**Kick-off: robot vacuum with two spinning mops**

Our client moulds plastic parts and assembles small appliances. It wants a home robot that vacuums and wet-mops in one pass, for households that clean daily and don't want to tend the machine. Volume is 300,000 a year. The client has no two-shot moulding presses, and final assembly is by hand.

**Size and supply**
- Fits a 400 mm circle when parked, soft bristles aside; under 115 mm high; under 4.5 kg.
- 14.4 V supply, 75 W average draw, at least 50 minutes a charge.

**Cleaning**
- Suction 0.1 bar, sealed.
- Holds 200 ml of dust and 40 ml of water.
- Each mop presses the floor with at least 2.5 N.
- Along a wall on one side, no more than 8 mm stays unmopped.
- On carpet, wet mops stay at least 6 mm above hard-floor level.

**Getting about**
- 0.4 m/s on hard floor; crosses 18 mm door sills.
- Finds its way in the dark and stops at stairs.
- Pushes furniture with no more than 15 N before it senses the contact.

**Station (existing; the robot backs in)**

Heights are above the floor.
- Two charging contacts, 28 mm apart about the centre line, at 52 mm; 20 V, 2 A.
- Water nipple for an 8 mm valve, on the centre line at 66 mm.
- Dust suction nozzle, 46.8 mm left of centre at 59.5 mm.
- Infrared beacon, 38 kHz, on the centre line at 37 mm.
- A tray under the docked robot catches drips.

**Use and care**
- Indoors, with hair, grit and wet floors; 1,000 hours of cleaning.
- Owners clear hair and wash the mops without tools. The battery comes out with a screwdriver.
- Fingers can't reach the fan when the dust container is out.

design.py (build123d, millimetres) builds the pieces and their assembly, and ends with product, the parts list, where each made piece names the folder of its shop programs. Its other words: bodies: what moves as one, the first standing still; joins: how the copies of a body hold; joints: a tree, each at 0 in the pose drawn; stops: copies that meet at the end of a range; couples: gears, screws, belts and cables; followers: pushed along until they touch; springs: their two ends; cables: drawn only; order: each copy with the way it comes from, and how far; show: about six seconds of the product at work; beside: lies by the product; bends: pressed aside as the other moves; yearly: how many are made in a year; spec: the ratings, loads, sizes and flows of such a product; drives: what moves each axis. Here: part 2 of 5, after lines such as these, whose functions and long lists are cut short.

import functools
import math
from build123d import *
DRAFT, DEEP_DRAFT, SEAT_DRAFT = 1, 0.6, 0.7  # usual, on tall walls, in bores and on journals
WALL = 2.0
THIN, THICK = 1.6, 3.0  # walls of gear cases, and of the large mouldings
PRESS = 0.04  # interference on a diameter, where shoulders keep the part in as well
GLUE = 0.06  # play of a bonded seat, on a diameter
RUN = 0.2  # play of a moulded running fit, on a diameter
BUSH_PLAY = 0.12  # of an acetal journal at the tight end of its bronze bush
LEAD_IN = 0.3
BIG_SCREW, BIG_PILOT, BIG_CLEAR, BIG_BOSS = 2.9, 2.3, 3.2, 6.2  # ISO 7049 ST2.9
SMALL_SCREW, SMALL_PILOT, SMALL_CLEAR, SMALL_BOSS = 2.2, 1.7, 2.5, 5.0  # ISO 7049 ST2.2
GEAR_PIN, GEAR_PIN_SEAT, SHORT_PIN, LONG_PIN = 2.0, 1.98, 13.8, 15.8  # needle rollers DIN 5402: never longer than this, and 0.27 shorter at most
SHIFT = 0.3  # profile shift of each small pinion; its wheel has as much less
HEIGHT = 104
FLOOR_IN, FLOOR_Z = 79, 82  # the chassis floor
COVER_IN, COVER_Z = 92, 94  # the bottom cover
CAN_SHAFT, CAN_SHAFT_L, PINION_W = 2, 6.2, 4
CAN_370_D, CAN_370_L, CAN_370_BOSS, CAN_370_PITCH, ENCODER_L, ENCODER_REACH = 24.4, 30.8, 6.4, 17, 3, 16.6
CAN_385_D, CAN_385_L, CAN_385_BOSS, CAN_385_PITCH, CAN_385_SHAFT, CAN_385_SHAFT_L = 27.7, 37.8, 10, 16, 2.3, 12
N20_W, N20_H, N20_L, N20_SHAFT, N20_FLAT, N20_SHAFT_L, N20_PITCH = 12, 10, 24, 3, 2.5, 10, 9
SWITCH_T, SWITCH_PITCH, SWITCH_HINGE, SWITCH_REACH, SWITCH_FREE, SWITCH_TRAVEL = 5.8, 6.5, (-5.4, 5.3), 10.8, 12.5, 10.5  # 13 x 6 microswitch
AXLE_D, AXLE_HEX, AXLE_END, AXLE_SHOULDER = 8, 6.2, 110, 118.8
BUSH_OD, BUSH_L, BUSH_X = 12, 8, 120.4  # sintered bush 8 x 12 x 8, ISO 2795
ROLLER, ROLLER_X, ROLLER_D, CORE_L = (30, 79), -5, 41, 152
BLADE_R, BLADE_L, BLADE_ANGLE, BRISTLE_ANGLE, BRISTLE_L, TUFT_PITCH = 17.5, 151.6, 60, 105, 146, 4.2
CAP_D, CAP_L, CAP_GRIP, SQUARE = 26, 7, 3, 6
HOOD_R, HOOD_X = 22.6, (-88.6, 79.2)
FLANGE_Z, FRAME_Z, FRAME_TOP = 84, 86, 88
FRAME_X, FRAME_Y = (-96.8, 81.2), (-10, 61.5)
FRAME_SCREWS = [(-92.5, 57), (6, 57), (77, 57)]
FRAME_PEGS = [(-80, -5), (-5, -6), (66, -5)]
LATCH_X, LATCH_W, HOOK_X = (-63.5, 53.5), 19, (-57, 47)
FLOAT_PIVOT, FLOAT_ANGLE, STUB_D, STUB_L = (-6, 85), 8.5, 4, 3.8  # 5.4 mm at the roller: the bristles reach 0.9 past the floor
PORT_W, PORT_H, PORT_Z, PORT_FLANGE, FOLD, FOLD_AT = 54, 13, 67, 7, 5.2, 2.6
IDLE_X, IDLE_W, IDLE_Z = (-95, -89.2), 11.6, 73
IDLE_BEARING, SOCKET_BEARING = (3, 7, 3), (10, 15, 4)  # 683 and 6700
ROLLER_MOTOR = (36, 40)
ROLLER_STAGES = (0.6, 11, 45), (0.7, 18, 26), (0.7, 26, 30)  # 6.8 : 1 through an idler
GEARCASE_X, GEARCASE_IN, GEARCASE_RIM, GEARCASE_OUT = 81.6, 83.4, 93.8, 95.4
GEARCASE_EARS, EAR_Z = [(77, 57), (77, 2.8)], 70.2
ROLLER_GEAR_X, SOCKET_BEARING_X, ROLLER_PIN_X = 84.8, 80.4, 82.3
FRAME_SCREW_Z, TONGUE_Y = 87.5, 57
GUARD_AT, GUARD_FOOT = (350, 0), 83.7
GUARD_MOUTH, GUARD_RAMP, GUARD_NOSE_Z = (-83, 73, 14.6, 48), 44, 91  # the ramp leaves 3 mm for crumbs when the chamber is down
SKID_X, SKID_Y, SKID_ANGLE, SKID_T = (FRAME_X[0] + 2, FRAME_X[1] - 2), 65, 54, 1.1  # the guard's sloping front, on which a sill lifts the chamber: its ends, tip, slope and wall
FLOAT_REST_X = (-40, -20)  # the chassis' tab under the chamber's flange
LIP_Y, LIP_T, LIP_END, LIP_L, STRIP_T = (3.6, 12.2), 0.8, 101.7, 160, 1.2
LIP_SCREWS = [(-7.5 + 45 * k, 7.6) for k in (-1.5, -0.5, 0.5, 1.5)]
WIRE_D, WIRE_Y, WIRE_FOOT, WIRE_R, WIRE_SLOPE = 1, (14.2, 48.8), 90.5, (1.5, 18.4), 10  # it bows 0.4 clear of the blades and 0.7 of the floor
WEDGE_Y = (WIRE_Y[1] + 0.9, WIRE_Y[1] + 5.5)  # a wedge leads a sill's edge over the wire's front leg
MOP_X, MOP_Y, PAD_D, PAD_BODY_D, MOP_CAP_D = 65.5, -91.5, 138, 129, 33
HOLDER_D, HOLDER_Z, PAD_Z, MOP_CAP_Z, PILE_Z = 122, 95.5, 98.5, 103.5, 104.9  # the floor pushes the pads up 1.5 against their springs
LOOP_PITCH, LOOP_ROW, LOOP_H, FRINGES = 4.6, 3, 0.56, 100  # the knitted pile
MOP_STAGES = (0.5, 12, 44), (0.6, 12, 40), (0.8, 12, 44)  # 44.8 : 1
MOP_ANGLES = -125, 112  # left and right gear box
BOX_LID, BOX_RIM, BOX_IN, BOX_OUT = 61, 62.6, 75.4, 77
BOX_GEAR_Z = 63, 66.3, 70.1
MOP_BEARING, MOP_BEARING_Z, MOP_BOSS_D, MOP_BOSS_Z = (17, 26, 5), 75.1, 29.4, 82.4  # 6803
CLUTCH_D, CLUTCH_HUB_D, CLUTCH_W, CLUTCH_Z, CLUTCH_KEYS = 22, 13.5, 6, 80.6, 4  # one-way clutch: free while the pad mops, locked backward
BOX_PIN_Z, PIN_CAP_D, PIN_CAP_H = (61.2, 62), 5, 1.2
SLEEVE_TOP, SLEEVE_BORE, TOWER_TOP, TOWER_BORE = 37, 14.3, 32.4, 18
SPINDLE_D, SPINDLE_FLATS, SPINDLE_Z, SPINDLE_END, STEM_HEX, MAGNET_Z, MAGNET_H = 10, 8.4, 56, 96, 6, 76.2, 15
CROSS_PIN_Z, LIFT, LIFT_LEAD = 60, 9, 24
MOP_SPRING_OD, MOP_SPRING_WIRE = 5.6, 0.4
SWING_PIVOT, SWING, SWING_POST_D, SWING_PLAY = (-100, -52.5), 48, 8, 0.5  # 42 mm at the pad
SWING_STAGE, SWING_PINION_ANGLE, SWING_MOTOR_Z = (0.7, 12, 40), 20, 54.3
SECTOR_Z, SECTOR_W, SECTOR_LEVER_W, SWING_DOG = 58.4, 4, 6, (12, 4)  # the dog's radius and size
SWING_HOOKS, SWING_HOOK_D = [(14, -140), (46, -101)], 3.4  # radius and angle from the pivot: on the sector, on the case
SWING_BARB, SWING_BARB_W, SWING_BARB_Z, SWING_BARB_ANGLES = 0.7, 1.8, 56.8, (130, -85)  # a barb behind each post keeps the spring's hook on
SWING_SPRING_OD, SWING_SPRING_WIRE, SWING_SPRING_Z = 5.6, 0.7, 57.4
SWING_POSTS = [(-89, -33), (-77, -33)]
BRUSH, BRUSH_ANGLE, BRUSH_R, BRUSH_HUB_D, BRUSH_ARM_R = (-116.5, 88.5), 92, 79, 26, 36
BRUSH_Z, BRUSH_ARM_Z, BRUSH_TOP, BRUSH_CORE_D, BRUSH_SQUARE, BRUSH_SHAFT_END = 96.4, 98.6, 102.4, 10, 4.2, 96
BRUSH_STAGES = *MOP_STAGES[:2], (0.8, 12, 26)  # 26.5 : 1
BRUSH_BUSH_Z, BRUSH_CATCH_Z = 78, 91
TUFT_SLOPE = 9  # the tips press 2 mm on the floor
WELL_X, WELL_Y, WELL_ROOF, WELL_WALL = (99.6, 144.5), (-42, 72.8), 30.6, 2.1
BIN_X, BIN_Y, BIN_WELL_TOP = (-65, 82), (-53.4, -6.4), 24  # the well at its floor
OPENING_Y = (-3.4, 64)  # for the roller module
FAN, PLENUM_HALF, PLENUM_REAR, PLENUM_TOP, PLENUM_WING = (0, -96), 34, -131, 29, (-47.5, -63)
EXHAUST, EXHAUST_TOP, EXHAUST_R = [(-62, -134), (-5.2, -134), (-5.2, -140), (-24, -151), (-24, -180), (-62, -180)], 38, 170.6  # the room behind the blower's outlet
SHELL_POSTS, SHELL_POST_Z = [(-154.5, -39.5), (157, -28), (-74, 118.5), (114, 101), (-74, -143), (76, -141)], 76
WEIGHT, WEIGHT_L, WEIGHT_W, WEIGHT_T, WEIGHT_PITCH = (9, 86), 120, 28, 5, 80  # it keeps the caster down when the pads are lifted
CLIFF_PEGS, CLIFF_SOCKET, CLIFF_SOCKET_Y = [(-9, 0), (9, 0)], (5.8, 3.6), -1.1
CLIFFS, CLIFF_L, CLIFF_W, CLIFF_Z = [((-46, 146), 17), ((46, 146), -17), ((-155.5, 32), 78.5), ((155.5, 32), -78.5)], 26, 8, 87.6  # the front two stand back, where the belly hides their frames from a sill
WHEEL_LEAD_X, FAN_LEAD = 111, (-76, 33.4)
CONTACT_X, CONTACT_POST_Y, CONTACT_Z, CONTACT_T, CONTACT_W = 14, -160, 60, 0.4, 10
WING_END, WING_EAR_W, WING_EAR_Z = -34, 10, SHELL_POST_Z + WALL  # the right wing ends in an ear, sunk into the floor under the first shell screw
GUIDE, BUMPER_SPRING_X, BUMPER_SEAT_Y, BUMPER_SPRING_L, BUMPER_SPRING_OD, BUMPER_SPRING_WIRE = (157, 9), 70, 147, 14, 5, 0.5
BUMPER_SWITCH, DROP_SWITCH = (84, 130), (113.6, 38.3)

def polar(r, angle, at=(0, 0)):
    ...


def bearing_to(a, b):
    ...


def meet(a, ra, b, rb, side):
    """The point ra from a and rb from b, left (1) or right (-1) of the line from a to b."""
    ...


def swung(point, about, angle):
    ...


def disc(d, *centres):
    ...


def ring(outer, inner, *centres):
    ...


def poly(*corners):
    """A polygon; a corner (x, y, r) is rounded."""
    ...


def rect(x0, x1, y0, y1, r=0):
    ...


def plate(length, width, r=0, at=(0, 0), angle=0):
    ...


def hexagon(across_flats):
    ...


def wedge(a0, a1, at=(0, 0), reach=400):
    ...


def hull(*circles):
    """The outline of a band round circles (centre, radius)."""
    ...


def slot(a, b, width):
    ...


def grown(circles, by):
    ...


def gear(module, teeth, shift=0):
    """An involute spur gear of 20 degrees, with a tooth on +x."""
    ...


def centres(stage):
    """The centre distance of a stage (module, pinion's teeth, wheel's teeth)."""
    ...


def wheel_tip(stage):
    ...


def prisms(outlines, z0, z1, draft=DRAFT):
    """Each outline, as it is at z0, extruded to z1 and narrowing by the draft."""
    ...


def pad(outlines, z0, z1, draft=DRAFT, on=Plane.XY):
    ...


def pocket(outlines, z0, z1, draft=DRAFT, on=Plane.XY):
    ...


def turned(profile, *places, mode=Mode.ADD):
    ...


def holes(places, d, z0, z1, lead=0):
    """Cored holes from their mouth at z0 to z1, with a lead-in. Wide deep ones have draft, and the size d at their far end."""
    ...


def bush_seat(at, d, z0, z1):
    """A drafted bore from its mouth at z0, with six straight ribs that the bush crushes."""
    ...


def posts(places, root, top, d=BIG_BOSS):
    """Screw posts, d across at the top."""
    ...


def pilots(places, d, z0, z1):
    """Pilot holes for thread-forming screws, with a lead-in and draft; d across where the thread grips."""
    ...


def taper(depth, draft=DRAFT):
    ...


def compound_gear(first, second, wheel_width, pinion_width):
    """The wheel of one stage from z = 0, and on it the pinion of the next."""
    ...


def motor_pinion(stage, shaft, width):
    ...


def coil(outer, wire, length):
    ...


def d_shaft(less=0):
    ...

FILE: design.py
# ======== Roller chamber and drive ========
def hood(grow):
    r, (y, z) = HOOD_R + grow, ROLLER
    section = poly((y - r - 0.1, FRAME_Z), (y - r + 0.45, z - r, r - 1), (y + r - 0.45, z - r, r - 1), (y + r + 0.1, FRAME_Z))
    return (Plane.YZ * prisms(section, -120, 120, 0)[0]) & prisms(rect(HOOD_X[0] - grow, HOOD_X[1] + grow, -10, 70), FRAME_Z, 40)[0]


def port_bore(y):
    return Plane.XZ * prisms(plate(PORT_W, PORT_H, 4, (ROLLER_X, PORT_Z)), 0, -y)[0]


def make_roller_chamber():
    y, z = ROLLER
    with BuildPart() as chamber:
        add(hood(WALL))
        pad(rect(*FRAME_X, *FRAME_Y, 2), FRAME_Z, FLANGE_Z, 0)
        pad(rect(FRAME_X[0] + 0.1, HOOD_X[0], y - IDLE_W / 2 - 2.2, y + IDLE_W / 2 + 2.2, 1), FLANGE_Z, IDLE_Z - 1.8)
        pad(rect(ROLLER_X - PORT_W / 2 - 2.2, ROLLER_X + PORT_W / 2 + 2.2, -0.3, y - 3, 1), FLANGE_Z, PORT_Z - PORT_H / 2 - 1.8)
        posts(FRAME_SCREWS[:2], FLANGE_Z, FLANGE_Z - 7)
        posts(GEARCASE_EARS, FLANGE_Z, EAR_Z)
        for x, way in zip(FRAME_X, (-1, 1)):
            pad(disc(STUB_D, FLOAT_PIVOT), x, x + way * STUB_L, 0, Plane.YZ)
            pad(disc(STUB_D, FLOAT_PIVOT) & rect(-20, 0, 70, FRAME_Z), x, x - way * 3, 0, Plane.YZ)
        pad([plate(9.4, 7, 1, (x, -0.8)) for x in HOOK_X], FLANGE_Z, FLOOR_Z + 0.3, 0)
        add(hood(0), mode=Mode.SUBTRACT)
        pad([plate(1.4, 3, 0, (ROLLER_X + 9 * k, y)) for k in range(-7, 8)], z - HOOD_R - 0.5, z - BLADE_R - 1.5, DRAFT)  # comb: it reaches 1.5 into the bristles
        pocket(rect(IDLE_X[0] - 0.3, HOOD_X[0] + 1, y - IDLE_W / 2 - 0.3, y + IDLE_W / 2 + 0.3), FRAME_Z, IDLE_Z)
        pocket(rect(ROLLER_X - PORT_W / 2, ROLLER_X + PORT_W / 2, 1.7, y - HOOD_R - 1.8), FRAME_Z, PORT_Z + PORT_H / 2 + 1.8)
        add([port_bore(y - 6), Plane.XZ * prisms(plate(PORT_W, PORT_H, 4, (ROLLER_X, PORT_Z)), 0, 2, 0)[0], socket_notch()], mode=Mode.SUBTRACT)
        pilots(FRAME_SCREWS[:2], BIG_PILOT, FRAME_Z, FLANGE_Z - 7)
        pilots(GEARCASE_EARS, BIG_PILOT, EAR_Z, FRAME_Z)
        holes(FRAME_PEGS, 3 - 2 * PRESS, FRAME_Z, FLANGE_Z, LEAD_IN)
        pocket([plate(7, 4.6, 0.5, (x, -0.8)) for x in HOOK_X], FRAME_Z, FLANGE_Z - 0.6, 0)  # room for the guard's hooks
        pocket([plate(12, 3.6, 0.4, (x, TONGUE_Y - 0.3)) for x in LATCH_X], FRAME_Z, FLANGE_Z, 0)  # and for its tongues
    return chamber.part


def socket_notch():
    return Plane.YZ * prisms(hull((ROLLER, 9.2), ((ROLLER[0], ROLLER[1] + 12), 9.6)), HOOD_X[1] - 1, FRAME_X[1] + 1, 0)[0]


def frame_opening(grow):
    y = ROLLER[0]
    return rect(-85 - grow, 71 + grow, 5 - grow, 50 + grow, 1) + rect(HOOD_X[0] - 0.4 - grow, HOOD_X[1] + min(grow, 2), y - 15 - grow, y + 15 + grow, 1)


def skid_line(inset, *heights):
    """Points (y, z) on the guard's sloping front, or so far behind it."""
    slope = math.radians(SKID_ANGLE)
    return [(SKID_Y - inset / math.sin(slope) - (z - GUARD_FOOT) / math.tan(slope), z) for z in heights]


def before_skid(inset):
    """All that lies in front of that slope."""
    return Plane.YZ * prisms(poly(*skid_line(inset, COVER_Z, GUARD_FOOT), (SKID_Y + 1, GUARD_FOOT), (SKID_Y + 2, COVER_Z)), -120, 120, 0)[0]


def make_roller_frame():
    y, rim = ROLLER[0], FRAME_TOP + 2
    channels = [rect(x - LATCH_W / 2, x + LATCH_W / 2, FRAME_Y[0] - 1, 3.2) for x in LATCH_X]
    with BuildPart() as frame:
        pad(rect(*FRAME_X, *FRAME_Y, 2), FRAME_Z, FRAME_TOP)
        pad(frame_opening(1.8) + rect(IDLE_X[0] - 1.6, HOOD_X[0], y - 8, y + 8, 1), FRAME_TOP, rim)
        pad(rect(FRAME_X[0] + WALL, FRAME_X[1] - WALL, FRAME_Y[0] + WALL, 3.6) - channels, FRAME_TOP, FRAME_TOP + 1.2, 0)
        pad(disc(3, *FRAME_PEGS), FRAME_Z, FLANGE_Z - 0.6, 0)
        pocket([frame_opening(0), rect(IDLE_X[0] - 0.3, HOOD_X[0], y - IDLE_W / 2 - 0.3, y + IDLE_W / 2 + 0.3)], FRAME_Z, rim, -DRAFT)
        pocket(rect(HOOD_X[1] - 1, FRAME_X[1], y - 6.5, y + 6.5), FRAME_Z, FRAME_TOP + 0.3, 0)
        pocket([plate(6, 3, 0.4, (x, -0.2)) for x in HOOK_X] + [plate(11, 2.4, 0.4, (x, TONGUE_Y)) for x in LATCH_X], FRAME_Z, FRAME_TOP, 0)  # the guard's hooks and tongues catch here
        pocket([plate(10, 4.4, 0.4, (x + s * 2, -6.6)) for x, s in zip(HOOK_X, (-1, 1))], FRAME_TOP, FRAME_TOP - 0.8, 0)
        add(before_skid(SKID_T + RUN / 2), mode=Mode.SUBTRACT)  # this bevel backs the guard's skid
        holes(FRAME_SCREWS, 6, FRAME_TOP, FRAME_SCREW_Z)
        holes(FRAME_SCREWS, BIG_CLEAR, FRAME_Z, FRAME_SCREW_Z)
    return frame.part


def guard_ramp(face, nose):
    """All that lies beyond a face which rises toward the front."""
    return Plane.YZ * prisms(poly((GUARD_RAMP, face), (FRAME_Y[1], nose), (FRAME_Y[1] + 1, nose), (FRAME_Y[1] + 1, HEIGHT), (GUARD_RAMP, HEIGHT)), -120, 120, 0)[0]


def guard_room():
    (x0, x1), (y0, y1) = FRAME_X, FRAME_Y
    return prisms(rect(x0 + 1.2, x1 - 1.2, y0 + 1.8, SKID_Y, 1), FRAME_TOP, COVER_IN + 0.7)[0] - guard_ramp(COVER_Z - 1.3, GUARD_NOSE_Z - 1.3) - before_skid(SKID_T)


def guard_windows():
    """Over the barbs of the hooks and tongues."""
    return [rect(x - 2.5, x + 2.5, -4.2, -1.55) for x in HOOK_X] + [rect(x - 4.5, x + 4.5, TONGUE_Y - 2.6, TONGUE_Y - 1) for x in LATCH_X]


def make_roller_guard():
    """Drawn as fitted. Its two front tongues are hooked under the frame, then two rear hooks snap in; a pull on the tabs frees them."""
    (x0, x1), (y0, y1), barb, t = FRAME_X, FRAME_Y, FRAME_Z - 0.1, TONGUE_Y
    mouth_x0, mouth_x1, mouth_y0, mouth_y1 = GUARD_MOUTH
    wire_seats = [(ROLLER_X, y) for y in WIRE_Y]
    with BuildPart() as guard:
        pad(rect(x0, x1, y0, y1, 2), FRAME_TOP, COVER_Z)
        add(guard_room(), mode=Mode.SUBTRACT)
        pocket(guard_windows(), COVER_Z, FRAME_TOP + 2, 0)
        pocket([rect(x0 - 1, x0 + 3, 12, 48), rect(x1 - 3, x1 + 1, 12, 48)], FRAME_TOP, FRAME_TOP + 2.2, 0)
        pocket(poly((mouth_x0, mouth_y0, 1), (mouth_x1, mouth_y0, 1), (mouth_x1, mouth_y1, 2), (mouth_x0, mouth_y1, 2)), COVER_Z, FRAME_TOP + 3, 0)
        pad(rect(IDLE_X[0] + 1, IDLE_X[1] - 1, ROLLER[0] - 1, ROLLER[0] + 1), COVER_IN + 0.7, FRAME_Z + 0.2)  # holds the roller's idle block down
        posts(LIP_SCREWS, COVER_IN + 0.7, FRAME_TOP + 0.2, SMALL_BOSS - 0.4)
        posts(wire_seats, COVER_Z, FRAME_TOP + 2.2, 3.2)
        pad([rect(x - 8.5, x + 8.5, y0 - 5, y0 + 1.8, 1) for x in LATCH_X], COVER_Z - 0.3, COVER_Z + 1.3, 0)  # finger tabs
        for x in HOOK_X:  # a barb of 0.5, which lets go at 45 degrees
            pad(poly((-0.4, COVER_Z), (-0.8, GUARD_FOOT), (-1.4, GUARD_FOOT), (-2.2, barb - 0.8), (-2.2, barb - 0.45), (-1.65, barb + 0.1), (-1.55, COVER_Z)), x - 2.5, x + 2.5, 0, Plane.YZ)
        for x in LATCH_X:
            pad(poly((t + 0.5, COVER_Z), (t + 0.2, GUARD_FOOT), (t - 1.4, GUARD_FOOT), (t - 2, barb - 1), (t - 2, barb), (t - 1.15, barb), (t - 1, COVER_Z)), x - 4.5, x + 4.5, 0, Plane.YZ)
            pad(poly((y0 + 1, FRAME_TOP), (y0, FRAME_TOP), (y0 - 0.1, COVER_Z - 0.3), (y0 + 1, COVER_Z - 0.3)), x - 8.5, x + 8.5, 0, Plane.YZ)  # draft under the tab
        add([guard_ramp(COVER_Z, GUARD_NOSE_Z), before_skid(0)], mode=Mode.SUBTRACT)
        pad(poly(*skid_line(0, FRAME_TOP + 1.5, GUARD_FOOT), *skid_line(SKID_T, GUARD_FOOT, FRAME_TOP + 1.5)), *SKID_X, 0, Plane.YZ)
        pocket(rect(FLOAT_REST_X[0] - 1, FLOAT_REST_X[1] + 1, y1, SKID_Y + 1), GUARD_FOOT, FLANGE_Z + 1)
        pad(poly((WEDGE_Y[0], COVER_IN), (WEDGE_Y[0] + 0.1, WIRE_KNEES[1][1]), (WEDGE_Y[1], COVER_IN)), ROLLER_X - THIN / 2, ROLLER_X + THIN / 2, 0, Plane.YZ)
        pilots(LIP_SCREWS, SMALL_PILOT, COVER_Z, FRAME_TOP + 0.2)
        holes(wire_seats, WIRE_D + GLUE, COVER_Z, FRAME_TOP + 2.2, LEAD_IN)
    return guard.part


def make_guard_lip():
    """The squeegee behind the roller; it touches the floor when the chamber is down."""
    (back, front), top = LIP_Y, COVER_Z + LIP_T
    with BuildPart() as lip:
        pad(poly((back, COVER_Z), (front, COVER_Z), (front - 0.1, LIP_END), (front - LIP_T, LIP_END), (front - LIP_T - 0.1, top), (back, top)), ROLLER_X - LIP_L / 2, ROLLER_X + LIP_L / 2, 0, Plane.YZ)
        holes(LIP_SCREWS, SMALL_CLEAR, COVER_Z, top)
    return lip.part


def make_lip_strip():
    with BuildPart() as strip:
        pad(rect(ROLLER_X - LIP_L / 2, ROLLER_X + LIP_L / 2, LIP_Y[0], LIP_Y[1] - LIP_T - 0.3, 1), COVER_Z + LIP_T, COVER_Z + LIP_T + STRIP_T, 0)
        holes(LIP_SCREWS, SMALL_CLEAR, COVER_Z + LIP_T, COVER_Z + LIP_T + STRIP_T)
    return strip.part


WIRE_PEAK = ROLLER[0], ROLLER[1] + WIRE_R[1] / math.cos(math.radians(WIRE_SLOPE))
WIRE_KNEES = [(y, WIRE_PEAK[1] - abs(y - ROLLER[0]) * math.tan(math.radians(WIRE_SLOPE))) for y in WIRE_Y]


def make_guard_wire():
    """It keeps cords and rug fringes off the roller."""
    rear, front = WIRE_Y
    with BuildPart() as wire:
        with BuildLine(Plane.YZ.offset(ROLLER_X)) as path:
            FilletPolyline((rear, WIRE_FOOT), WIRE_KNEES[0], WIRE_PEAK, WIRE_KNEES[1], (front, WIRE_FOOT), radius=(WIRE_R[0], WIRE_R[1], WIRE_R[0]))
        sweep(Pos(ROLLER_X, rear, WIRE_FOOT) * disc(WIRE_D).face(), path.wire())
    return wire.part


def bellows_body(*stations):
    """Each station: how far along it, and how far outside the port."""
    return Solid.make_loft([(Pos(Z=z) * plate(PORT_W + 2 * g, PORT_H + 2 * g, 4 + g)).wire() for z, g in stations], ruled=True)


def bellows_bore():
    return bellows_body((-3, -1), (0.6, -1), (FOLD_AT, FOLD - 1.55), (2 * FOLD_AT - 0.2, -0.6), (10, -0.5))


def make_bellows():
    """z = 0 lies on the port's mouth. The flange sits in a slot of the bin well, and the filter's foam presses the bin on it; the fold opens up to 3.7 as the chamber sinks."""
    half = PORT_H / 2 + PORT_FLANGE
    faces = poly(*[(v, -face(PORT_Z + v)) for face, ends in ((port_slot_back, (-half, half)), (lambda z: bin_front(z) - 0.25, (half, -half))) for v in ends])
    with BuildPart() as bellows:
        add(bellows_body((-3, -0.08), (0.3, 0), (FOLD_AT, FOLD), (2 * FOLD_AT, 0.5), (2 * FOLD_AT + 0.5, 0.5)))
        add(prisms(plate(PORT_W + 2 * PORT_FLANGE, 2 * half, 3), 0, 10, 0)[0] & (Plane.YZ * prisms(faces, -50, 50, 0)[0]))
        add(bellows_bore(), mode=Mode.SUBTRACT)
    return bellows.part


ROLLER_GEAR = meet(ROLLER, 26, ROLLER_MOTOR, centres(ROLLER_STAGES[0]), 1)
ROLLER_IDLER = meet(ROLLER, centres(ROLLER_STAGES[2]), ROLLER_GEAR, centres(ROLLER_STAGES[1]), -1)
ROLLER_AXES = [ROLLER_MOTOR, ROLLER_GEAR, ROLLER_IDLER, ROLLER]
ROLLER_MOTOR_ANGLE = bearing_to(ROLLER_MOTOR, ROLLER_GEAR) + 90
ROLLER_MOTOR_SCREWS = [polar(s * CAN_385_PITCH / 2, ROLLER_MOTOR_ANGLE, ROLLER_MOTOR) for s in (1, -1)]
GEARCASE_ROOM = [(ROLLER_MOTOR, 11.4), *[(c, wheel_tip(s) + 0.6) for c, s in zip(ROLLER_AXES[1:], ROLLER_STAGES)]]
GEARCASE_SCREWS = [polar(14.3, 205, ROLLER_MOTOR), polar(14.2, 187, ROLLER), polar(15.9, 10, ROLLER)]
BULGE_R, BULGE_Y = 26, 34  # the bottom cover's bulge over the gear case is the float's stop
FLOATED = swung(ROLLER, FLOAT_PIVOT, FLOAT_ANGLE)
BULGE_Z = FLOATED[1] - math.sqrt((BULGE_R - GEARCASE_ROOM[3][1] - THIN - 0.05) ** 2 - (BULGE_Y - FLOATED[0]) ** 2)
BULGE_HALF = math.sqrt((BULGE_R + 1.8) ** 2 - (COVER_Z - BULGE_Z) ** 2)


@functools.cache
def gearcase_outline():
    return grown(GEARCASE_ROOM, THIN) + disc(SMALL_BOSS + 0.4, *GEARCASE_SCREWS)


def ear_holes(z0, z1):
    return [Plane.YZ.location.inverse() * s for s in prisms(disc(BIG_CLEAR, *GEARCASE_EARS), z0, z1, 0)]


def make_roller_gear_case():
    with BuildPart() as case:
        pad(gearcase_outline(), GEARCASE_IN, GEARCASE_RIM)
        pad(gearcase_outline() + rect(-0.6, 60.4, EAR_Z - 9, EAR_Z + 2, 1.5), GEARCASE_IN, GEARCASE_X, 0)
        pocket(grown(GEARCASE_ROOM, 0), GEARCASE_RIM, GEARCASE_IN)
        pad([rect(y - 3.1, y + 3.1, EAR_Z - 2.3, EAR_Z + 0.05) for _, y in GEARCASE_EARS], GEARCASE_X, GEARCASE_EARS[0][0] - 3.6, DEEP_DRAFT)
        pad(disc(18, ROLLER), GEARCASE_X, SOCKET_BEARING_X - 1, 0)
        pad([disc(18, ROLLER), disc(5, ROLLER_GEAR, ROLLER_IDLER)], GEARCASE_IN, ROLLER_GEAR_X - 0.3, 0)
        holes([ROLLER], SOCKET_BEARING[1] - 2 * PRESS, ROLLER_GEAR_X - 0.3, SOCKET_BEARING_X, LEAD_IN)
        holes([ROLLER], 13.2, SOCKET_BEARING_X, SOCKET_BEARING_X - 1)
        holes([ROLLER_GEAR, ROLLER_IDLER], GEAR_PIN_SEAT, ROLLER_GEAR_X - 0.3, ROLLER_PIN_X, LEAD_IN)
        holes([ROLLER_MOTOR], CAN_385_BOSS + 0.1, GEARCASE_X, GEARCASE_IN)
        holes(ROLLER_MOTOR_SCREWS, 2.8, GEARCASE_X, GEARCASE_IN)
        pilots(GEARCASE_SCREWS, SMALL_PILOT, GEARCASE_RIM, GEARCASE_IN)
        add(ear_holes(EAR_Z - 3, EAR_Z + 1), mode=Mode.SUBTRACT)
    return case.part


def make_roller_gear_cover():
    pin_end = ROLLER_PIN_X + SHORT_PIN + 0.3
    with BuildPart() as cover:
        pad(gearcase_outline(), GEARCASE_RIM, GEARCASE_OUT, 0)
        pad(disc(4.6, ROLLER_GEAR, ROLLER_IDLER), GEARCASE_OUT, pin_end + 0.7, 0)  # shut the gear pins in
        pad([disc(11.6, ROLLER), disc(4.6, ROLLER_IDLER) - disc(2 * wheel_tip(ROLLER_STAGES[0]), ROLLER_GEAR)], GEARCASE_RIM, ROLLER_GEAR_X + 4.9)
        holes([ROLLER], 8 - 2 * PRESS, ROLLER_GEAR_X + 4.9, GEARCASE_RIM - 0.1, LEAD_IN)  # sintered bush 4 x 8 x 4
        holes([ROLLER_GEAR], GEAR_PIN + 0.05, GEARCASE_RIM, pin_end, LEAD_IN)
        holes([ROLLER_IDLER], GEAR_PIN + 0.05, ROLLER_GEAR_X + 4.9, pin_end, LEAD_IN)
        holes(GEARCASE_SCREWS, SMALL_CLEAR, GEARCASE_RIM, GEARCASE_OUT)
    return cover.part


def make_roller_pinion():
    return motor_pinion(ROLLER_STAGES[0], CAN_385_SHAFT, PINION_W)


def make_roller_gear():
    module, small, _ = ROLLER_STAGES[1]
    with BuildPart() as part:
        pad(gear(ROLLER_STAGES[0][0], ROLLER_STAGES[0][2], -SHIFT), 0, 3.4, 0)
        pocket(ring(ROLLER_STAGES[0][0] * (ROLLER_STAGES[0][2] - 8.5), 5.4), 0, 1.6, 0)
        pad(gear(module, small), 3.4, 8.8, 0)
        pocket(ring(8, 5.2), 0, 6.8)
        holes([(0, 0)], GEAR_PIN + RUN / 2, 0, 8.8, LEAD_IN)
    return part.part


def make_roller_idler():
    module, teeth, _ = ROLLER_STAGES[2]
    with BuildPart() as part:
        pad(gear(module, teeth), 0, 4.6, 0)
        pocket(ring(module * (teeth - 7), 5.4), 0, 2.6, 0)
        holes([(0, 0)], GEAR_PIN + RUN / 2, 0, 4.6, LEAD_IN)
    return part.part


def make_socket_gear():
    """z = 0 is the gear's inner face; the roller's square goes into the socket."""
    module, _, teeth = ROLLER_STAGES[2]
    r, mouth = SOCKET_BEARING[0] / 2, SOCKET_BEARING_X - 0.8 - ROLLER_GEAR_X
    with BuildPart() as part:
        pad(gear(module, teeth), 0, 4.6, 0)
        pocket(ring(module * (teeth - 7), 10), 4.6, 2.2, 0)
        turned([(0, mouth), (r - 0.3, mouth), (r - 0.06, mouth + 0.3), (r + 0.02, -3.3), (r + 0.02, -0.4), (r + 0.7, -0.4), (r + 0.7, 0), (2 - BUSH_PLAY / 2, 4.6), (1.96 - BUSH_PLAY / 2, 8.4), (1.6, 8.7), (0, 8.7)])
        pocket(plate(SQUARE + 0.2, SQUARE + 0.2, 0.8), mouth, 2.2)
    return part.part


# ======== Mop and side brush gear boxes ========
MOP_GEAR_2 = (centres(MOP_STAGES[2]), 0)
MOP_GEAR_1 = meet((0, 0), 23.5, MOP_GEAR_2, centres(MOP_STAGES[1]), 1)
MOP_AXES = [meet((0, 0), 25, MOP_GEAR_1, centres(MOP_STAGES[0]), 1), MOP_GEAR_1, MOP_GEAR_2, (0, 0)]
MOP_SCREWS = [polar(21.3, 215), polar(22.6, 300), polar(14.8, 38, MOP_GEAR_1)]
MOP_EARS = [polar(25, 150), polar(25, 258), polar(42, -3)]
BRUSH_GEAR_2 = polar(centres(BRUSH_STAGES[2]), 10)
BRUSH_GEAR_1 = polar(centres(BRUSH_STAGES[1]), 73, BRUSH_GEAR_2)
BRUSH_AXES = [polar(centres(BRUSH_STAGES[0]), -30, BRUSH_GEAR_1), BRUSH_GEAR_1, BRUSH_GEAR_2, (0, 0)]
BRUSH_SCREWS = [polar(14.6, 185), polar(14.8, 112, BRUSH_GEAR_1), polar(16.1, -52, BRUSH_GEAR_2)]
BRUSH_EARS = [polar(17.4, 80, BRUSH_GEAR_1), polar(21.5, -66, BRUSH_AXES[0])]
MOP_PLACES = [Location((s * MOP_X, MOP_Y, 0), (0, 0, a)) for s, a in zip((1, -1), MOP_ANGLES)]
SWING_PINION = polar(centres(SWING_STAGE), SWING_PINION_ANGLE, SWING_PIVOT)
LIFT_TURN = 360 * LIFT / LIFT_LEAD
SWING_SPRING_ENDS = [polar(r, a, SWING_PIVOT) for r, a in SWING_HOOKS]
SWING_SPRING_L = math.dist(*SWING_SPRING_ENDS) - SWING_HOOK_D - 0.2
SECTOR_BARB = polar(*SWING_HOOKS[0]), SWING_BARB_ANGLES[0]  # place and angle, as each piece is drawn
CASE_BARB = tuple((MOP_PLACES[1].inverse() * Pos(*SWING_SPRING_ENDS[1])).position)[:2], SWING_BARB_ANGLES[1] - MOP_ANGLES[1]


def box_room(axes, stages):
    return [(axes[0], 11.9), *[(c, wheel_tip(s) + 0.6) for c, s in zip(axes[1:], stages)]]


def box_outline(axes, stages, screws):
    return grown(box_room(axes, stages), THIN + 0.1) + disc(SMALL_BOSS + 0.4, *screws)


def motor_angle(axes):
    return bearing_to(axes[0], axes[1]) + 90


def motor_screws(axes):
    return [polar(s * CAN_370_PITCH / 2, motor_angle(axes), axes[0]) for s in (1, -1)]


def box_case(axes, stages, screws, ears=()):
    """A cup that is open toward -z, with seats for two gear pins."""
    with BuildPart() as case:
        pad(box_outline(axes, stages, screws), BOX_RIM, BOX_OUT)
        for ear in ears:
            pad(hull((ear, 3.4), (polar(8, bearing_to(ear, min(axes, key=lambda c: math.dist(c, ear))), ear), 5)), BOX_RIM, BOX_RIM + WALL, 0)
        pocket(grown(box_room(axes, stages), 0), BOX_RIM, BOX_IN)
        pad(disc(4.8, axes[1]), BOX_IN, BOX_GEAR_Z[2] - 0.2)
        pad(disc(5, axes[1], axes[2]), BOX_OUT, BOX_OUT + 1.6, 0)
        holes([axes[1]], GEAR_PIN_SEAT, BOX_GEAR_Z[2] - 0.2, BOX_PIN_Z[0] + LONG_PIN, LEAD_IN)
        holes([axes[2]], GEAR_PIN_SEAT, BOX_IN, BOX_PIN_Z[1] + LONG_PIN, LEAD_IN)
        pilots(screws, SMALL_PILOT, BOX_RIM, BOX_IN)
        if ears:
            holes(ears, BIG_CLEAR, BOX_RIM, BOX_RIM + WALL)
    return case.part


def box_lid(axes, stages, screws):
    with BuildPart() as lid:
        pad(box_outline(axes, stages, screws), BOX_RIM, BOX_LID, 0)
        pad(disc(4.4, axes[2]), BOX_RIM, BOX_GEAR_Z[1] - 0.2)
        holes([axes[1]], GEAR_PIN + 0.05, BOX_RIM, BOX_LID, LEAD_IN)
        holes([axes[2]], GEAR_PIN + 0.05, BOX_GEAR_Z[1] - 0.2, BOX_PIN_Z[1] - 0.2, LEAD_IN)
        holes([axes[0]], CAN_370_BOSS + 0.1, BOX_LID, BOX_RIM)
        holes(motor_screws(axes), 3.2, BOX_LID, BOX_RIM)
        holes(screws, SMALL_CLEAR, BOX_LID, BOX_RIM)
    return lid.part


def clutch_keys(play):
    return [plate(1.2 + play, 1.8 + play, 0, polar(CLUTCH_D / 2, 360 * k / CLUTCH_KEYS), 360 * k / CLUTCH_KEYS) for k in range(CLUTCH_KEYS)]


@functools.cache
def make_clutch_ring():
    """The outer ring of the one-way clutch; its keys sit in the case."""
    with BuildPart() as part:
        pad(ring(CLUTCH_D, CLUTCH_HUB_D + 0.1) + clutch_keys(0), 0, CLUTCH_W, 0)
    return part.part


@functools.cache
def make_clutch_hub():
    """It turns with the spindle, whose flats slide through it."""
    with BuildPart() as part:
        pad(disc(CLUTCH_HUB_D) - (disc(SPINDLE_D + RUN) & plate(CLUTCH_HUB_D, SPINDLE_FLATS + RUN)), 0, CLUTCH_W, 0)
    return part.part


def mop_case(ears):
    seat, end = MOP_BEARING_Z + MOP_BEARING[2], CLUTCH_Z + CLUTCH_W
    with BuildPart() as case:
        add(box_case(MOP_AXES, MOP_STAGES, MOP_SCREWS, ears))
        pad(disc(MOP_BOSS_D), BOX_OUT, MOP_BOSS_Z)
        pad(disc(CLUTCH_D + 4.2), MOP_BOSS_Z, end + THIN)
        holes([(0, 0)], MOP_BEARING[1] - 2 * PRESS, BOX_IN, seat, LEAD_IN)
        pocket(disc(24), seat, CLUTCH_Z, 0)
        holes([(0, 0)], CLUTCH_D - 2 * PRESS, CLUTCH_Z, end, LEAD_IN)
        pocket(clutch_keys(0.3), CLUTCH_Z, end)
        holes([(0, 0)], CLUTCH_HUB_D + 1, end, end + 0.4)
        holes([(0, 0)], SPINDLE_D + 0.8, end + 0.4, end + THIN)
    return case.part


def make_mop_case():
    return mop_case(MOP_EARS)


def barb_window(at, angle):
    """Through it the mould forms the barb's underside."""
    return prisms(Pos(*at) * Rot(Z=angle) * rect(SWING_HOOK_D / 2 - 0.3, SWING_HOOK_D / 2 + 2.3, -1.5, 1.5), SWING_BARB_Z, BOX_RIM + WALL, -DRAFT)[0]


def barbed_post(at, angle, root):
    top = SWING_SPRING_Z - 3
    posts([at], root, top, SWING_HOOK_D)
    pad(slot(at, polar((SWING_HOOK_D - SWING_BARB_W) / 2 + SWING_BARB, angle, at), SWING_BARB_W), SWING_BARB_Z, top)
    add(barb_window(at, angle), mode=Mode.SUBTRACT)


def make_swing_case():
    """The right mop's case, with its pivot hub, the dog by which the sector draws it in, and the spring's hook."""
    (dog_r, dog_w), lever = SWING_DOG, SWING_HOOKS[0][1]
    dog = polar((SECTOR_LEVER_W + dog_w) / 2 + 0.02, lever + 90, polar(dog_r, lever, SWING_PIVOT))
    pivot, dog, hook = placed(MOP_PLACES[1].inverse(), [SWING_PIVOT, dog, SWING_SPRING_ENDS[1]])
    room = grown(box_room(MOP_AXES, MOP_STAGES), 1)
    with BuildPart() as case:
        add(mop_case(()))
        pad(hull((pivot, 6.3), (dog, 4), (hook, 3.6), (MOP_GEAR_2, 11), (MOP_AXES[0], 8)) - room, BOX_RIM, BOX_RIM + WALL, 0)
        pad([slot(pivot, c, 2.2) - room for c in (MOP_GEAR_2, polar(3, -60, MOP_GEAR_1))], BOX_RIM + WALL, BOX_OUT - 1)
        pad(plate(dog_w, dog_w, 0.5, dog, lever - MOP_ANGLES[1]), BOX_RIM, BOX_RIM - WALL, 0)
        barbed_post(*CASE_BARB, BOX_RIM)
        pad(disc(12.6, pivot), BOX_RIM, FLOOR_IN - 0.6)
        pocket(disc(SWING_POST_D + RUN + 2 * taper(FLOOR_IN - 0.6 - SECTOR_Z), pivot), FLOOR_IN - 0.6, BOX_RIM)
        pilots(MOP_SCREWS, SMALL_PILOT, BOX_RIM, BOX_IN)
    return case.part


def make_swing_sector():
    """It turns on the same post as the case. Its lever pushes the case in, and pulls it out through the spring, so that the pad gives way to what it meets."""
    end, hook = SECTOR_Z + SECTOR_W, polar(*SWING_HOOKS[0])
    with BuildPart() as sector:
        pad(Rot(Z=SWING_PINION_ANGLE) * (gear(SWING_STAGE[0], SWING_STAGE[2], -SHIFT) & wedge(-13.5, 58.5)) + disc(12.6), SECTOR_Z, end, 0)
        pocket(Rot(Z=SWING_PINION_ANGLE) * (ring(21.6, 13) & wedge(-1, 46)), SECTOR_Z, end - WALL, 0)
        pad(slot((0, 0), hook, SECTOR_LEVER_W), end - WALL, end, 0)
        barbed_post(*SECTOR_BARB, end - WALL)
        pocket(disc(SWING_POST_D + RUN + 2 * taper(SECTOR_W)), end, SECTOR_Z)
    return sector.part


def make_swing_spring():
    return coil(SWING_SPRING_OD, SWING_SPRING_WIRE, SWING_SPRING_L)


@functools.cache
def make_mop_lid():
    with BuildPart() as lid:
        add(box_lid(MOP_AXES, MOP_STAGES, MOP_SCREWS))
        pad(disc(21.6), BOX_LID, TOWER_TOP, SEAT_DRAFT)
        pocket(disc(TOWER_BORE), BOX_RIM, TOWER_TOP + THIN, SEAT_DRAFT)  # the sleeve's upper bearing
        pad(disc(PIN_CAP_D, MOP_GEAR_1) - disc(CAN_370_D + RUN, MOP_AXES[0]), BOX_LID, BOX_LID - PIN_CAP_H)  # shuts the first gear's pin in
    return lid.part


@functools.cache
def make_box_pinion():
    return motor_pinion(MOP_STAGES[0], CAN_SHAFT, PINION_W)

@functools.cache
def make_box_first_gear():
    return compound_gear(*MOP_STAGES[:2], 2.7, 4)


@functools.cache
def make_box_second_gear():
    return compound_gear(*MOP_STAGES[1:], 3.4, 5.5)


def lift_sleeve(hand):
    """The output gear. Turned backward, while the clutch holds the spindle, its two ramps lift the cross pin until the motor stalls.
    Turned forward, they let the spring set the pad on the floor before the greased shoulders take the pin along."""
    module, _, teeth = MOP_STAGES[2]
    r, top, pin = MOP_BEARING[0] / 2, BOX_GEAR_Z[2], 11.5  # pin: half the angle that the cross pin covers
    height = lambda a: CROSS_PIN_Z + 1.27 + LIFT_LEAD * a / 360
    foot, end = height(pin) + 0.4, MOP_BEARING_Z + MOP_BEARING[2]
    with BuildPart() as sleeve:
        pad(gear(module, teeth, -SHIFT), top, top + 4.6, 0)
        pocket(disc(module * (teeth - 7.5)), top + 4.6, top + 2.2, 0)
        turned([(0, SLEEVE_TOP), (r + 0.05, SLEEVE_TOP), (r + 0.46, top), (r + 0.46, top + 2.2), (r + 0.4, MOP_BEARING_Z), (r + 0.04, MOP_BEARING_Z), (r - 0.02, end - 0.3), (r - 0.3, end), (0, end)])
        holes([(0, 0)], SLEEVE_BORE, SLEEVE_TOP, foot)
        for start in (0, 180):
            angles = [pin + 2 - (LIFT_TURN + 2 * pin + 4) * k / 10 for k in range(11)]
            loft([Rot(Z=start + hand * a) * (Plane.XZ * rect(4.4, 7.9, height(a), foot + 0.6)) for a in angles])
            pad(ring(15.9, 8.6) & wedge(*sorted((start + hand * pin, start + hand * (180 - LIFT_TURN - pin)))), height(-LIFT_TURN) - 3.6, foot + 0.8, -SEAT_DRAFT)  # shoulder between the ramps
        holes([(0, 0)], SPINDLE_D + BUSH_PLAY, SLEEVE_TOP + 5, top)
        holes([(0, 0)], SPINDLE_D + BUSH_PLAY, end, top, LEAD_IN)
    return sleeve.part


def make_left_sleeve():
    return lift_sleeve(1)


def make_right_sleeve():
    return lift_sleeve(-1)


@functools.cache
def make_sleeve_cap():
    """z = 0 lies on the sleeve's end; its boss bears on the lid, its spigot holds the spring."""
    r = SLEEVE_BORE / 2 + taper(CROSS_PIN_Z + 2.4 - SLEEVE_TOP, SEAT_DRAFT)
    with BuildPart() as cap:
        turned([(0, TOWER_TOP + THIN + 0.2 - SLEEVE_TOP), (2, TOWER_TOP + THIN + 0.2 - SLEEVE_TOP), (2.6, -1.5), (8.4, -1.5), (8.4, 0), (r + 0.03, 0), (r, 2.6), (r - 0.3, 2.9), (r - 1.4, 2.9),
                (r - 1.5, 0.4), (2.1, 0.4), (1.8, 12), (0, 12)])
        holes([(0, 0)], 1.6, 12, 0)
    return cap.part


def spring_bore():
    return prisms(disc(MOP_SPRING_OD + 0.4), SPINDLE_Z, MAGNET_Z - MAGNET_H, SEAT_DRAFT)


@functools.cache
def make_spindle():
    r = SPINDLE_D / 2
    with BuildPart() as spindle:
        turned([(0, SPINDLE_Z), (r - 0.4, SPINDLE_Z), (r, SPINDLE_Z + 0.4), (r, SPINDLE_END - 0.4), (r - 0.4, SPINDLE_END), (0, SPINDLE_END)])
        pocket([rect(-r, r, s * SPINDLE_FLATS / 2, s * (r + 1)) for s in (1, -1)], CLUTCH_Z - 1, SPINDLE_END, 0)
        add(spring_bore(), mode=Mode.SUBTRACT)
        pocket(hexagon(STEM_HEX + 0.15), SPINDLE_END, MAGNET_Z + 1, SEAT_DRAFT)
        holes([(0, 0)], 5 + RUN / 2, MAGNET_Z - MAGNET_H, MAGNET_Z, LEAD_IN)
        holes([(0, 0)], 3.6, MAGNET_Z, MAGNET_Z + 1)  # the magnet is shut in between this shoulder and the cross pin
        pocket(disc(2 - PRESS, (0, CROSS_PIN_Z)), -r - 1, r + 1, 0, Plane.YZ)
    return spindle.part


MOP_SPRING_L = CROSS_PIN_Z - 1 - SLEEVE_TOP - 0.4


@functools.cache
def make_mop_spring():
    return coil(MOP_SPRING_OD, MOP_SPRING_WIRE, MOP_SPRING_L)


@functools.cache
def make_mop_holder():
    r, cap, face = HOLDER_D / 2, MOP_CAP_D / 2, HOLDER_Z + WALL
    with BuildPart() as holder:
        turned([(0, MOP_CAP_Z), (cap - 0.1, MOP_CAP_Z, 1), (cap, face), (r, face), (r, HOLDER_Z - 1), (r - 1.6, HOLDER_Z - 1), (r - 1.7, HOLDER_Z), (cap - 1.8, HOLDER_Z), (cap - 1.95, MOP_CAP_Z - 1.8), (0, MOP_CAP_Z - 1.8)])
        pad([ring(2 * cap + 34, 2 * cap + 31.6)] + [plate(r - cap - 1, 1.2, 0, polar((r + cap) / 2, 45 * k), 45 * k) for k in range(8)], HOLDER_Z, HOLDER_Z - 1, 0)
        pad(disc(7.6), MOP_CAP_Z - 1.8, SPINDLE_END)
        pad(hexagon(STEM_HEX), SPINDLE_END, MAGNET_Z + 1.3, SEAT_DRAFT)
        holes([(0, 0)], 3 + PRESS, MAGNET_Z + 1.3, MOP_CAP_Z - 1.8, LEAD_IN)
        holes([polar(51, 22.5 * k + 11.25) for k in range(16)], 4, HOLDER_Z, face)  # water reaches the pad here
    return holder.part


@functools.cache
def make_hook_disc():
    with BuildPart() as hooks:
        pad(ring(94, MOP_CAP_D + 4), HOLDER_Z + WALL, PAD_Z, 0)
    return hooks.part


@functools.cache
def make_mop_pad():
    r, hem = PAD_BODY_D / 2, MOP_CAP_D / 2 + 5.5
    finger = prisms(poly((-4, -0.95), (3.4, -0.95), (4, 0), (3.4, 0.95), (-4, 0.95)), PILE_Z - 2.8, PILE_Z - 0.8, 0)[0]
    with BuildPart() as cloth:
        turned([(MOP_CAP_D / 2 + 1, PAD_Z), (r, PAD_Z), (r, PILE_Z - 0.4), (r - 1.2, PILE_Z), (hem, PILE_Z), (hem - 1.4, MOP_CAP_Z - 0.6), (MOP_CAP_D / 2 + 1, MOP_CAP_Z - 0.6)])
        add([Rot(Z=360 * k / FRINGES) * Pos(PAD_D / 2 - 4.5 - 0.6 * math.sin(2.4 * k), 0) * Rot(Z=16 + 8 * math.sin(1.1 * k)) * finger for k in range(FRINGES)])
    base = [(0.47 * LOOP_PITCH, 0), (0, 0.94 * LOOP_ROW), (-0.47 * LOOP_PITCH, 0), (0, -0.94 * LOOP_ROW)]
    loop = [Face(Wire.make_polygon([a, b, (0, 0, LOOP_H)])) for a, b in zip(base, base[1:] + base[:1])]
    spots = [(LOOP_PITCH * (i + j % 2 / 2), LOOP_ROW * j) for i in range(-15, 16) for j in range(-22, 23)]
    pile = [Pos(x, y, PILE_Z) for x, y in spots if all(hem + 0.3 < math.hypot(x + u, y + v) < r - 1.4 for u, v in base)]
    *rest, top = cloth.faces().sort_by(Axis.Z)
    pierced = Face(top.outer_wire(), top.inner_wires() + [p * Wire.make_polygon(base) for p in pile])
    return Solid(Shell([*rest, pierced] + [p * f for p in pile for f in loop]))


def make_swing_pinion():
    with BuildPart() as part:
        pad(gear(SWING_STAGE[0], SWING_STAGE[1], SHIFT), 0, 5, 0)
        pocket(d_shaft(0.1), 0, 5, 0)
    return part.part


def make_swing_bracket():
    x, y = SWING_PINION
    with BuildPart() as bracket:
        pad(hull(*[(p, 3.6) for p in SWING_POSTS], ((x, y - 1), 6.6)), SWING_MOTOR_Z, SWING_MOTOR_Z + THIN, 0)
        pad([plate(1.4, 13, 0.3, (x + s * (N20_H / 2 + 0.9), y + 2.5)) for s in (1, -1)], SWING_MOTOR_Z, SWING_MOTOR_Z - 2.8, 0)
        holes([SWING_PINION], 4.2, SWING_MOTOR_Z, SWING_MOTOR_Z + THIN)
        holes([(x, y + s * N20_PITCH / 2) for s in (1, -1)], 3.5, SWING_MOTOR_Z + THIN, SWING_MOTOR_Z + 1.35)
        holes([(x, y + s * N20_PITCH / 2) for s in (1, -1)], 1.8, SWING_MOTOR_Z, SWING_MOTOR_Z + THIN)
        holes(SWING_POSTS, BIG_CLEAR, SWING_MOTOR_Z, SWING_MOTOR_Z + THIN)
    return bracket.part


# ======== Side brush ========
def make_brush_case():
    with BuildPart() as case:
        add(box_case(BRUSH_AXES, BRUSH_STAGES, BRUSH_SCREWS, BRUSH_EARS))
        pad(disc(BUSH_OD + 3.8), BOX_OUT, BRUSH_BUSH_Z + BUSH_L + 1.2)
        bush_seat((0, 0), BUSH_OD, BOX_IN, BRUSH_BUSH_Z + BUSH_L)
        holes([(0, 0)], AXLE_D + 0.6, BRUSH_BUSH_Z + BUSH_L, BRUSH_BUSH_Z + BUSH_L + 1.2)
    return case.part


def make_brush_lid():
    with BuildPart() as lid:
        add(box_lid(BRUSH_AXES, BRUSH_STAGES, BRUSH_SCREWS))
        pad(disc(7), BOX_RIM, BOX_RIM + 1.4, 0)
        holes([(0, 0)], 4.1, BOX_RIM + 1.4, BOX_LID, LEAD_IN)
    return lid.part


def brush_windows():
    return [Plane.YZ * prisms(rect(-1.2, 1.2, BRUSH_CATCH_Z - 3, BRUSH_CATCH_Z), s * 1.9, s * 40, 0)[0] for s in (1, -1)]


def make_brush_gear():
    module, _, teeth = BRUSH_STAGES[2]
    r, top = AXLE_D / 2, BOX_GEAR_Z[2]
    with BuildPart() as part:
        pad(gear(module, teeth, -SHIFT), top, top + 4.9, 0)
        pocket(disc(module * (teeth - 7.5)), top + 4.9, top + 2.2, 0)
        turned([(0, BOX_LID), (1.7, BOX_LID), (1.93, BOX_LID + 0.3), (1.97, BOX_RIM + 1.6), (2.3, BOX_RIM + 1.6), (2.4, top), (r + 0.7, top + 2.2), (r + 0.6, BRUSH_BUSH_Z - 0.2),
                (r - BUSH_PLAY / 2, BRUSH_BUSH_Z - 0.2), (r - BUSH_PLAY / 2 - 0.17, BRUSH_SHAFT_END - 0.3), (r - 0.5, BRUSH_SHAFT_END), (0, BRUSH_SHAFT_END)])
        pocket(plate(BRUSH_SQUARE, BRUSH_SQUARE, 0.5), BRUSH_SHAFT_END, BRUSH_SHAFT_END - 9, SEAT_DRAFT)
        holes([(0, 0)], 3.4, BRUSH_SHAFT_END - 9, top + 1.5)
        holes([(0, 0)], 1.6, BOX_LID, top - 0.3)
        add(brush_windows(), mode=Mode.SUBTRACT)
    return part.part


def make_brush_core():
    """Its square stem is slit into two prongs, whose barbs snap into the windows of the shaft and let go at about 18 N."""
    half, tip, catch = BRUSH_SQUARE / 2 - 0.15, BRUSH_CATCH_Z - 3.4, BRUSH_CATCH_Z
    with BuildPart() as core:
        turned([(0, BRUSH_TOP), (BRUSH_CORE_D / 2, BRUSH_TOP, 0.5), (BRUSH_CORE_D / 2, BRUSH_TOP - 1.8), (0, BRUSH_TOP - 1.8)])
        pad(hexagon(6.6), BRUSH_TOP - 1.8, BRUSH_SHAFT_END)
        pad(plate(2 * half, 2 * half, 0.5), BRUSH_SHAFT_END, tip, 0)
        pad([poly((s * 1.5, catch + 0.1), (s * half, catch + 0.1), (s * 2.5, catch - 0.8), (s * 2.5, catch - 1.2), (s * half, tip + 0.5), (s * 1.5, tip + 0.5)) for s in (1, -1)], -1, 1, 0, Plane.XZ)
        pocket(rect(-0.65, 0.65, tip - 1, BRUSH_TOP - 3.4, 0.6), -5, 5, 0, Plane.XZ)
    return core.part


def brush_arms():
    r = BRUSH_HUB_D / 2
    return [Rot(Z=120 * k) * poly((5.2, -3.2), (r + 2, -2.6), (BRUSH_ARM_R, -2.1), (BRUSH_ARM_R, 2.1), (r + 2, 2.6), (5.2, 3.2)) for k in range(3)]


def tuft_seats():
    return prisms([Rot(Z=120 * k) * rect(BRUSH_ARM_R - 8, BRUSH_ARM_R, -1.05, 1.05) for k in range(3)], BRUSH_ARM_Z, BRUSH_ARM_Z + 2.2, 0)


def make_brush_hub():
    r = BRUSH_HUB_D / 2
    with BuildPart() as hub:
        turned([(0, BRUSH_Z), (5.6, BRUSH_Z), (5.8, BRUSH_TOP - 2.6), (r - 4.5, BRUSH_TOP - 2.8, 2.4), (r - 2, BRUSH_Z), (r, BRUSH_Z), (r - 2.5, BRUSH_TOP - 0.6, 6), (BRUSH_CORE_D / 2 + 1, BRUSH_TOP - 0.2), (0, BRUSH_TOP - 0.2)])
        pad(brush_arms(), BRUSH_ARM_Z, BRUSH_TOP - 0.4, 6)
        add(tuft_seats(), mode=Mode.SUBTRACT)
        holes([(0, 0)], BRUSH_CORE_D - 0.3, BRUSH_TOP, BRUSH_TOP - 1.8)
        pocket(hexagon(6.4), BRUSH_TOP - 1.8, BRUSH_Z)
    return hub.part


@functools.cache
def make_tuft():
    z, long = BRUSH_TOP - 2.7, BRUSH_R - BRUSH_ARM_R
    with BuildPart() as tuft:
        pad(rect(BRUSH_ARM_R - 8, BRUSH_ARM_R + 2, -1, 1), z - 1.05, z + 1.05, 0)
        add([Pos(BRUSH_ARM_R + 1, 0.36 * k, z + 0.45 * (-1) ** k) * Rot(0, -TUFT_SLOPE, 1.5 * k) * prisms(rect(0, long - 1, -0.4, 0.4), -0.35, 0.35, 0)[0] for k in (-2, -1, 0, 1, 2)])
    return tuft.part


# ======== Chassis ========
def both(x, y):
    return [(x, y), (-x, y)]


def sides(outline):
    """An outline on the left, and its mirror image on the right."""
    return [outline, outline.mirror(Plane.YZ)]


def placed(place, points):
    return [tuple((place * Pos(*p)).position)[:2] for p in points]


def wheel_well(grow, outer=0):
    x0, x1, y0, y1 = WELL_X[0] - grow, WELL_X[1] + grow + outer, WELL_Y[0] - grow, WELL_Y[1] + grow
    return poly((x0, y0, 2 + grow), (x1, y0, 2 + grow), (x1, y1, 8 + grow + outer), (x0, y1, 2 + grow))


def bin_plan(grow, rear=0):
    (x0, x1), (y0, y1) = BIN_X, BIN_Y
    return poly((x0 - grow, y0 - grow + rear, 14 + grow), (x1 + grow, y0 - grow + rear, 14 + grow), (x1 + grow, y1 + grow, max(1, 4 + grow)), (x0 - grow, y1 + grow, max(1, 4 + grow)))


def plenum(grow, front):
    h, (wing, back) = PLENUM_HALF + grow, PLENUM_WING
    return poly((wing - grow, front), (wing - grow, back - grow, 3 + grow), (-h, back - grow), (-h, PLENUM_REAR - grow, 3 + grow), (h, PLENUM_REAR - grow, 30 + grow), (h, front))


def exhaust(grow):
    """The exhaust room in plan; it is open toward the shell's grille."""
    return Face(poly(*EXHAUST).wire().offset_2d(grow, Kind.INTERSECTION)) if grow else poly(*EXHAUST)


def cliff(length, width, r):
    return [plate(length, width, r, at, angle) for at, angle in CLIFFS]


def wing_ear(grow):
    """The bottom cover's ear in plan, from its skirt to the screw."""
    (x, y), half = SHELL_POSTS[0], WING_EAR_W / 2 + grow
    return disc(2 * half, (x, y)) + rect(x - half, x + half, y, WING_END + WALL + grow)


def wheel_lead_ways():
    return prisms(sides(plate(6, 8, 0, (WHEEL_LEAD_X, WELL_Y[1]))), WELL_ROOF + 10, WELL_ROOF, -DRAFT)


def port_slot_back(z):
    return BIN_Y[1] + 1.45 - taper(FLOOR_Z - z, DEEP_DRAFT)


def port_notch():
    """For the bellows' fold, and the slot that holds its flange."""
    cut = lambda by, front: prisms(rect(ROLLER_X - PORT_W / 2 - by - 0.5, ROLLER_X + PORT_W / 2 + by + 0.5, BIN_Y[1] - 1.5, front), FLOOR_Z, PORT_Z - PORT_H / 2 - by - 0.2, DEEP_DRAFT)
    return cut(4, OPENING_Y[0] + 1) + cut(PORT_FLANGE, port_slot_back(FLOOR_Z))


SWING_RADIUS, SWING_START = math.dist(SWING_PIVOT, (-MOP_X, MOP_Y)), bearing_to(SWING_PIVOT, (-MOP_X, MOP_Y))
MOP_POSTS, BRUSH_POSTS = placed(MOP_PLACES[0], MOP_EARS), placed(Pos(*BRUSH), BRUSH_EARS)
WEIGHT_POSTS = [(WEIGHT[0] + s * WEIGHT_PITCH / 2, WEIGHT[1]) for s in (1, -1)]
CLIFF_PLACES = [Location((*at, 0), (0, 0, angle)) for at, angle in CLIFFS]
CLIFF_HOLES = [placed(place, [(0, CLIFF_SOCKET_Y)])[0] for place in CLIFF_PLACES]
CONTACT_POSTS = both(CONTACT_X, CONTACT_POST_Y)
STUB_X = FRAME_X[0] - STUB_L / 2 - 0.15, FRAME_X[1] + STUB_L / 2 + 0.15
SWITCH_SCREWS = both(BUMPER_SWITCH[0] + SWITCH_PITCH / 2, BUMPER_SWITCH[1])
BUMPER_SPRING_Z = FLOOR_IN - BUMPER_SPRING_OD / 2 - 0.2
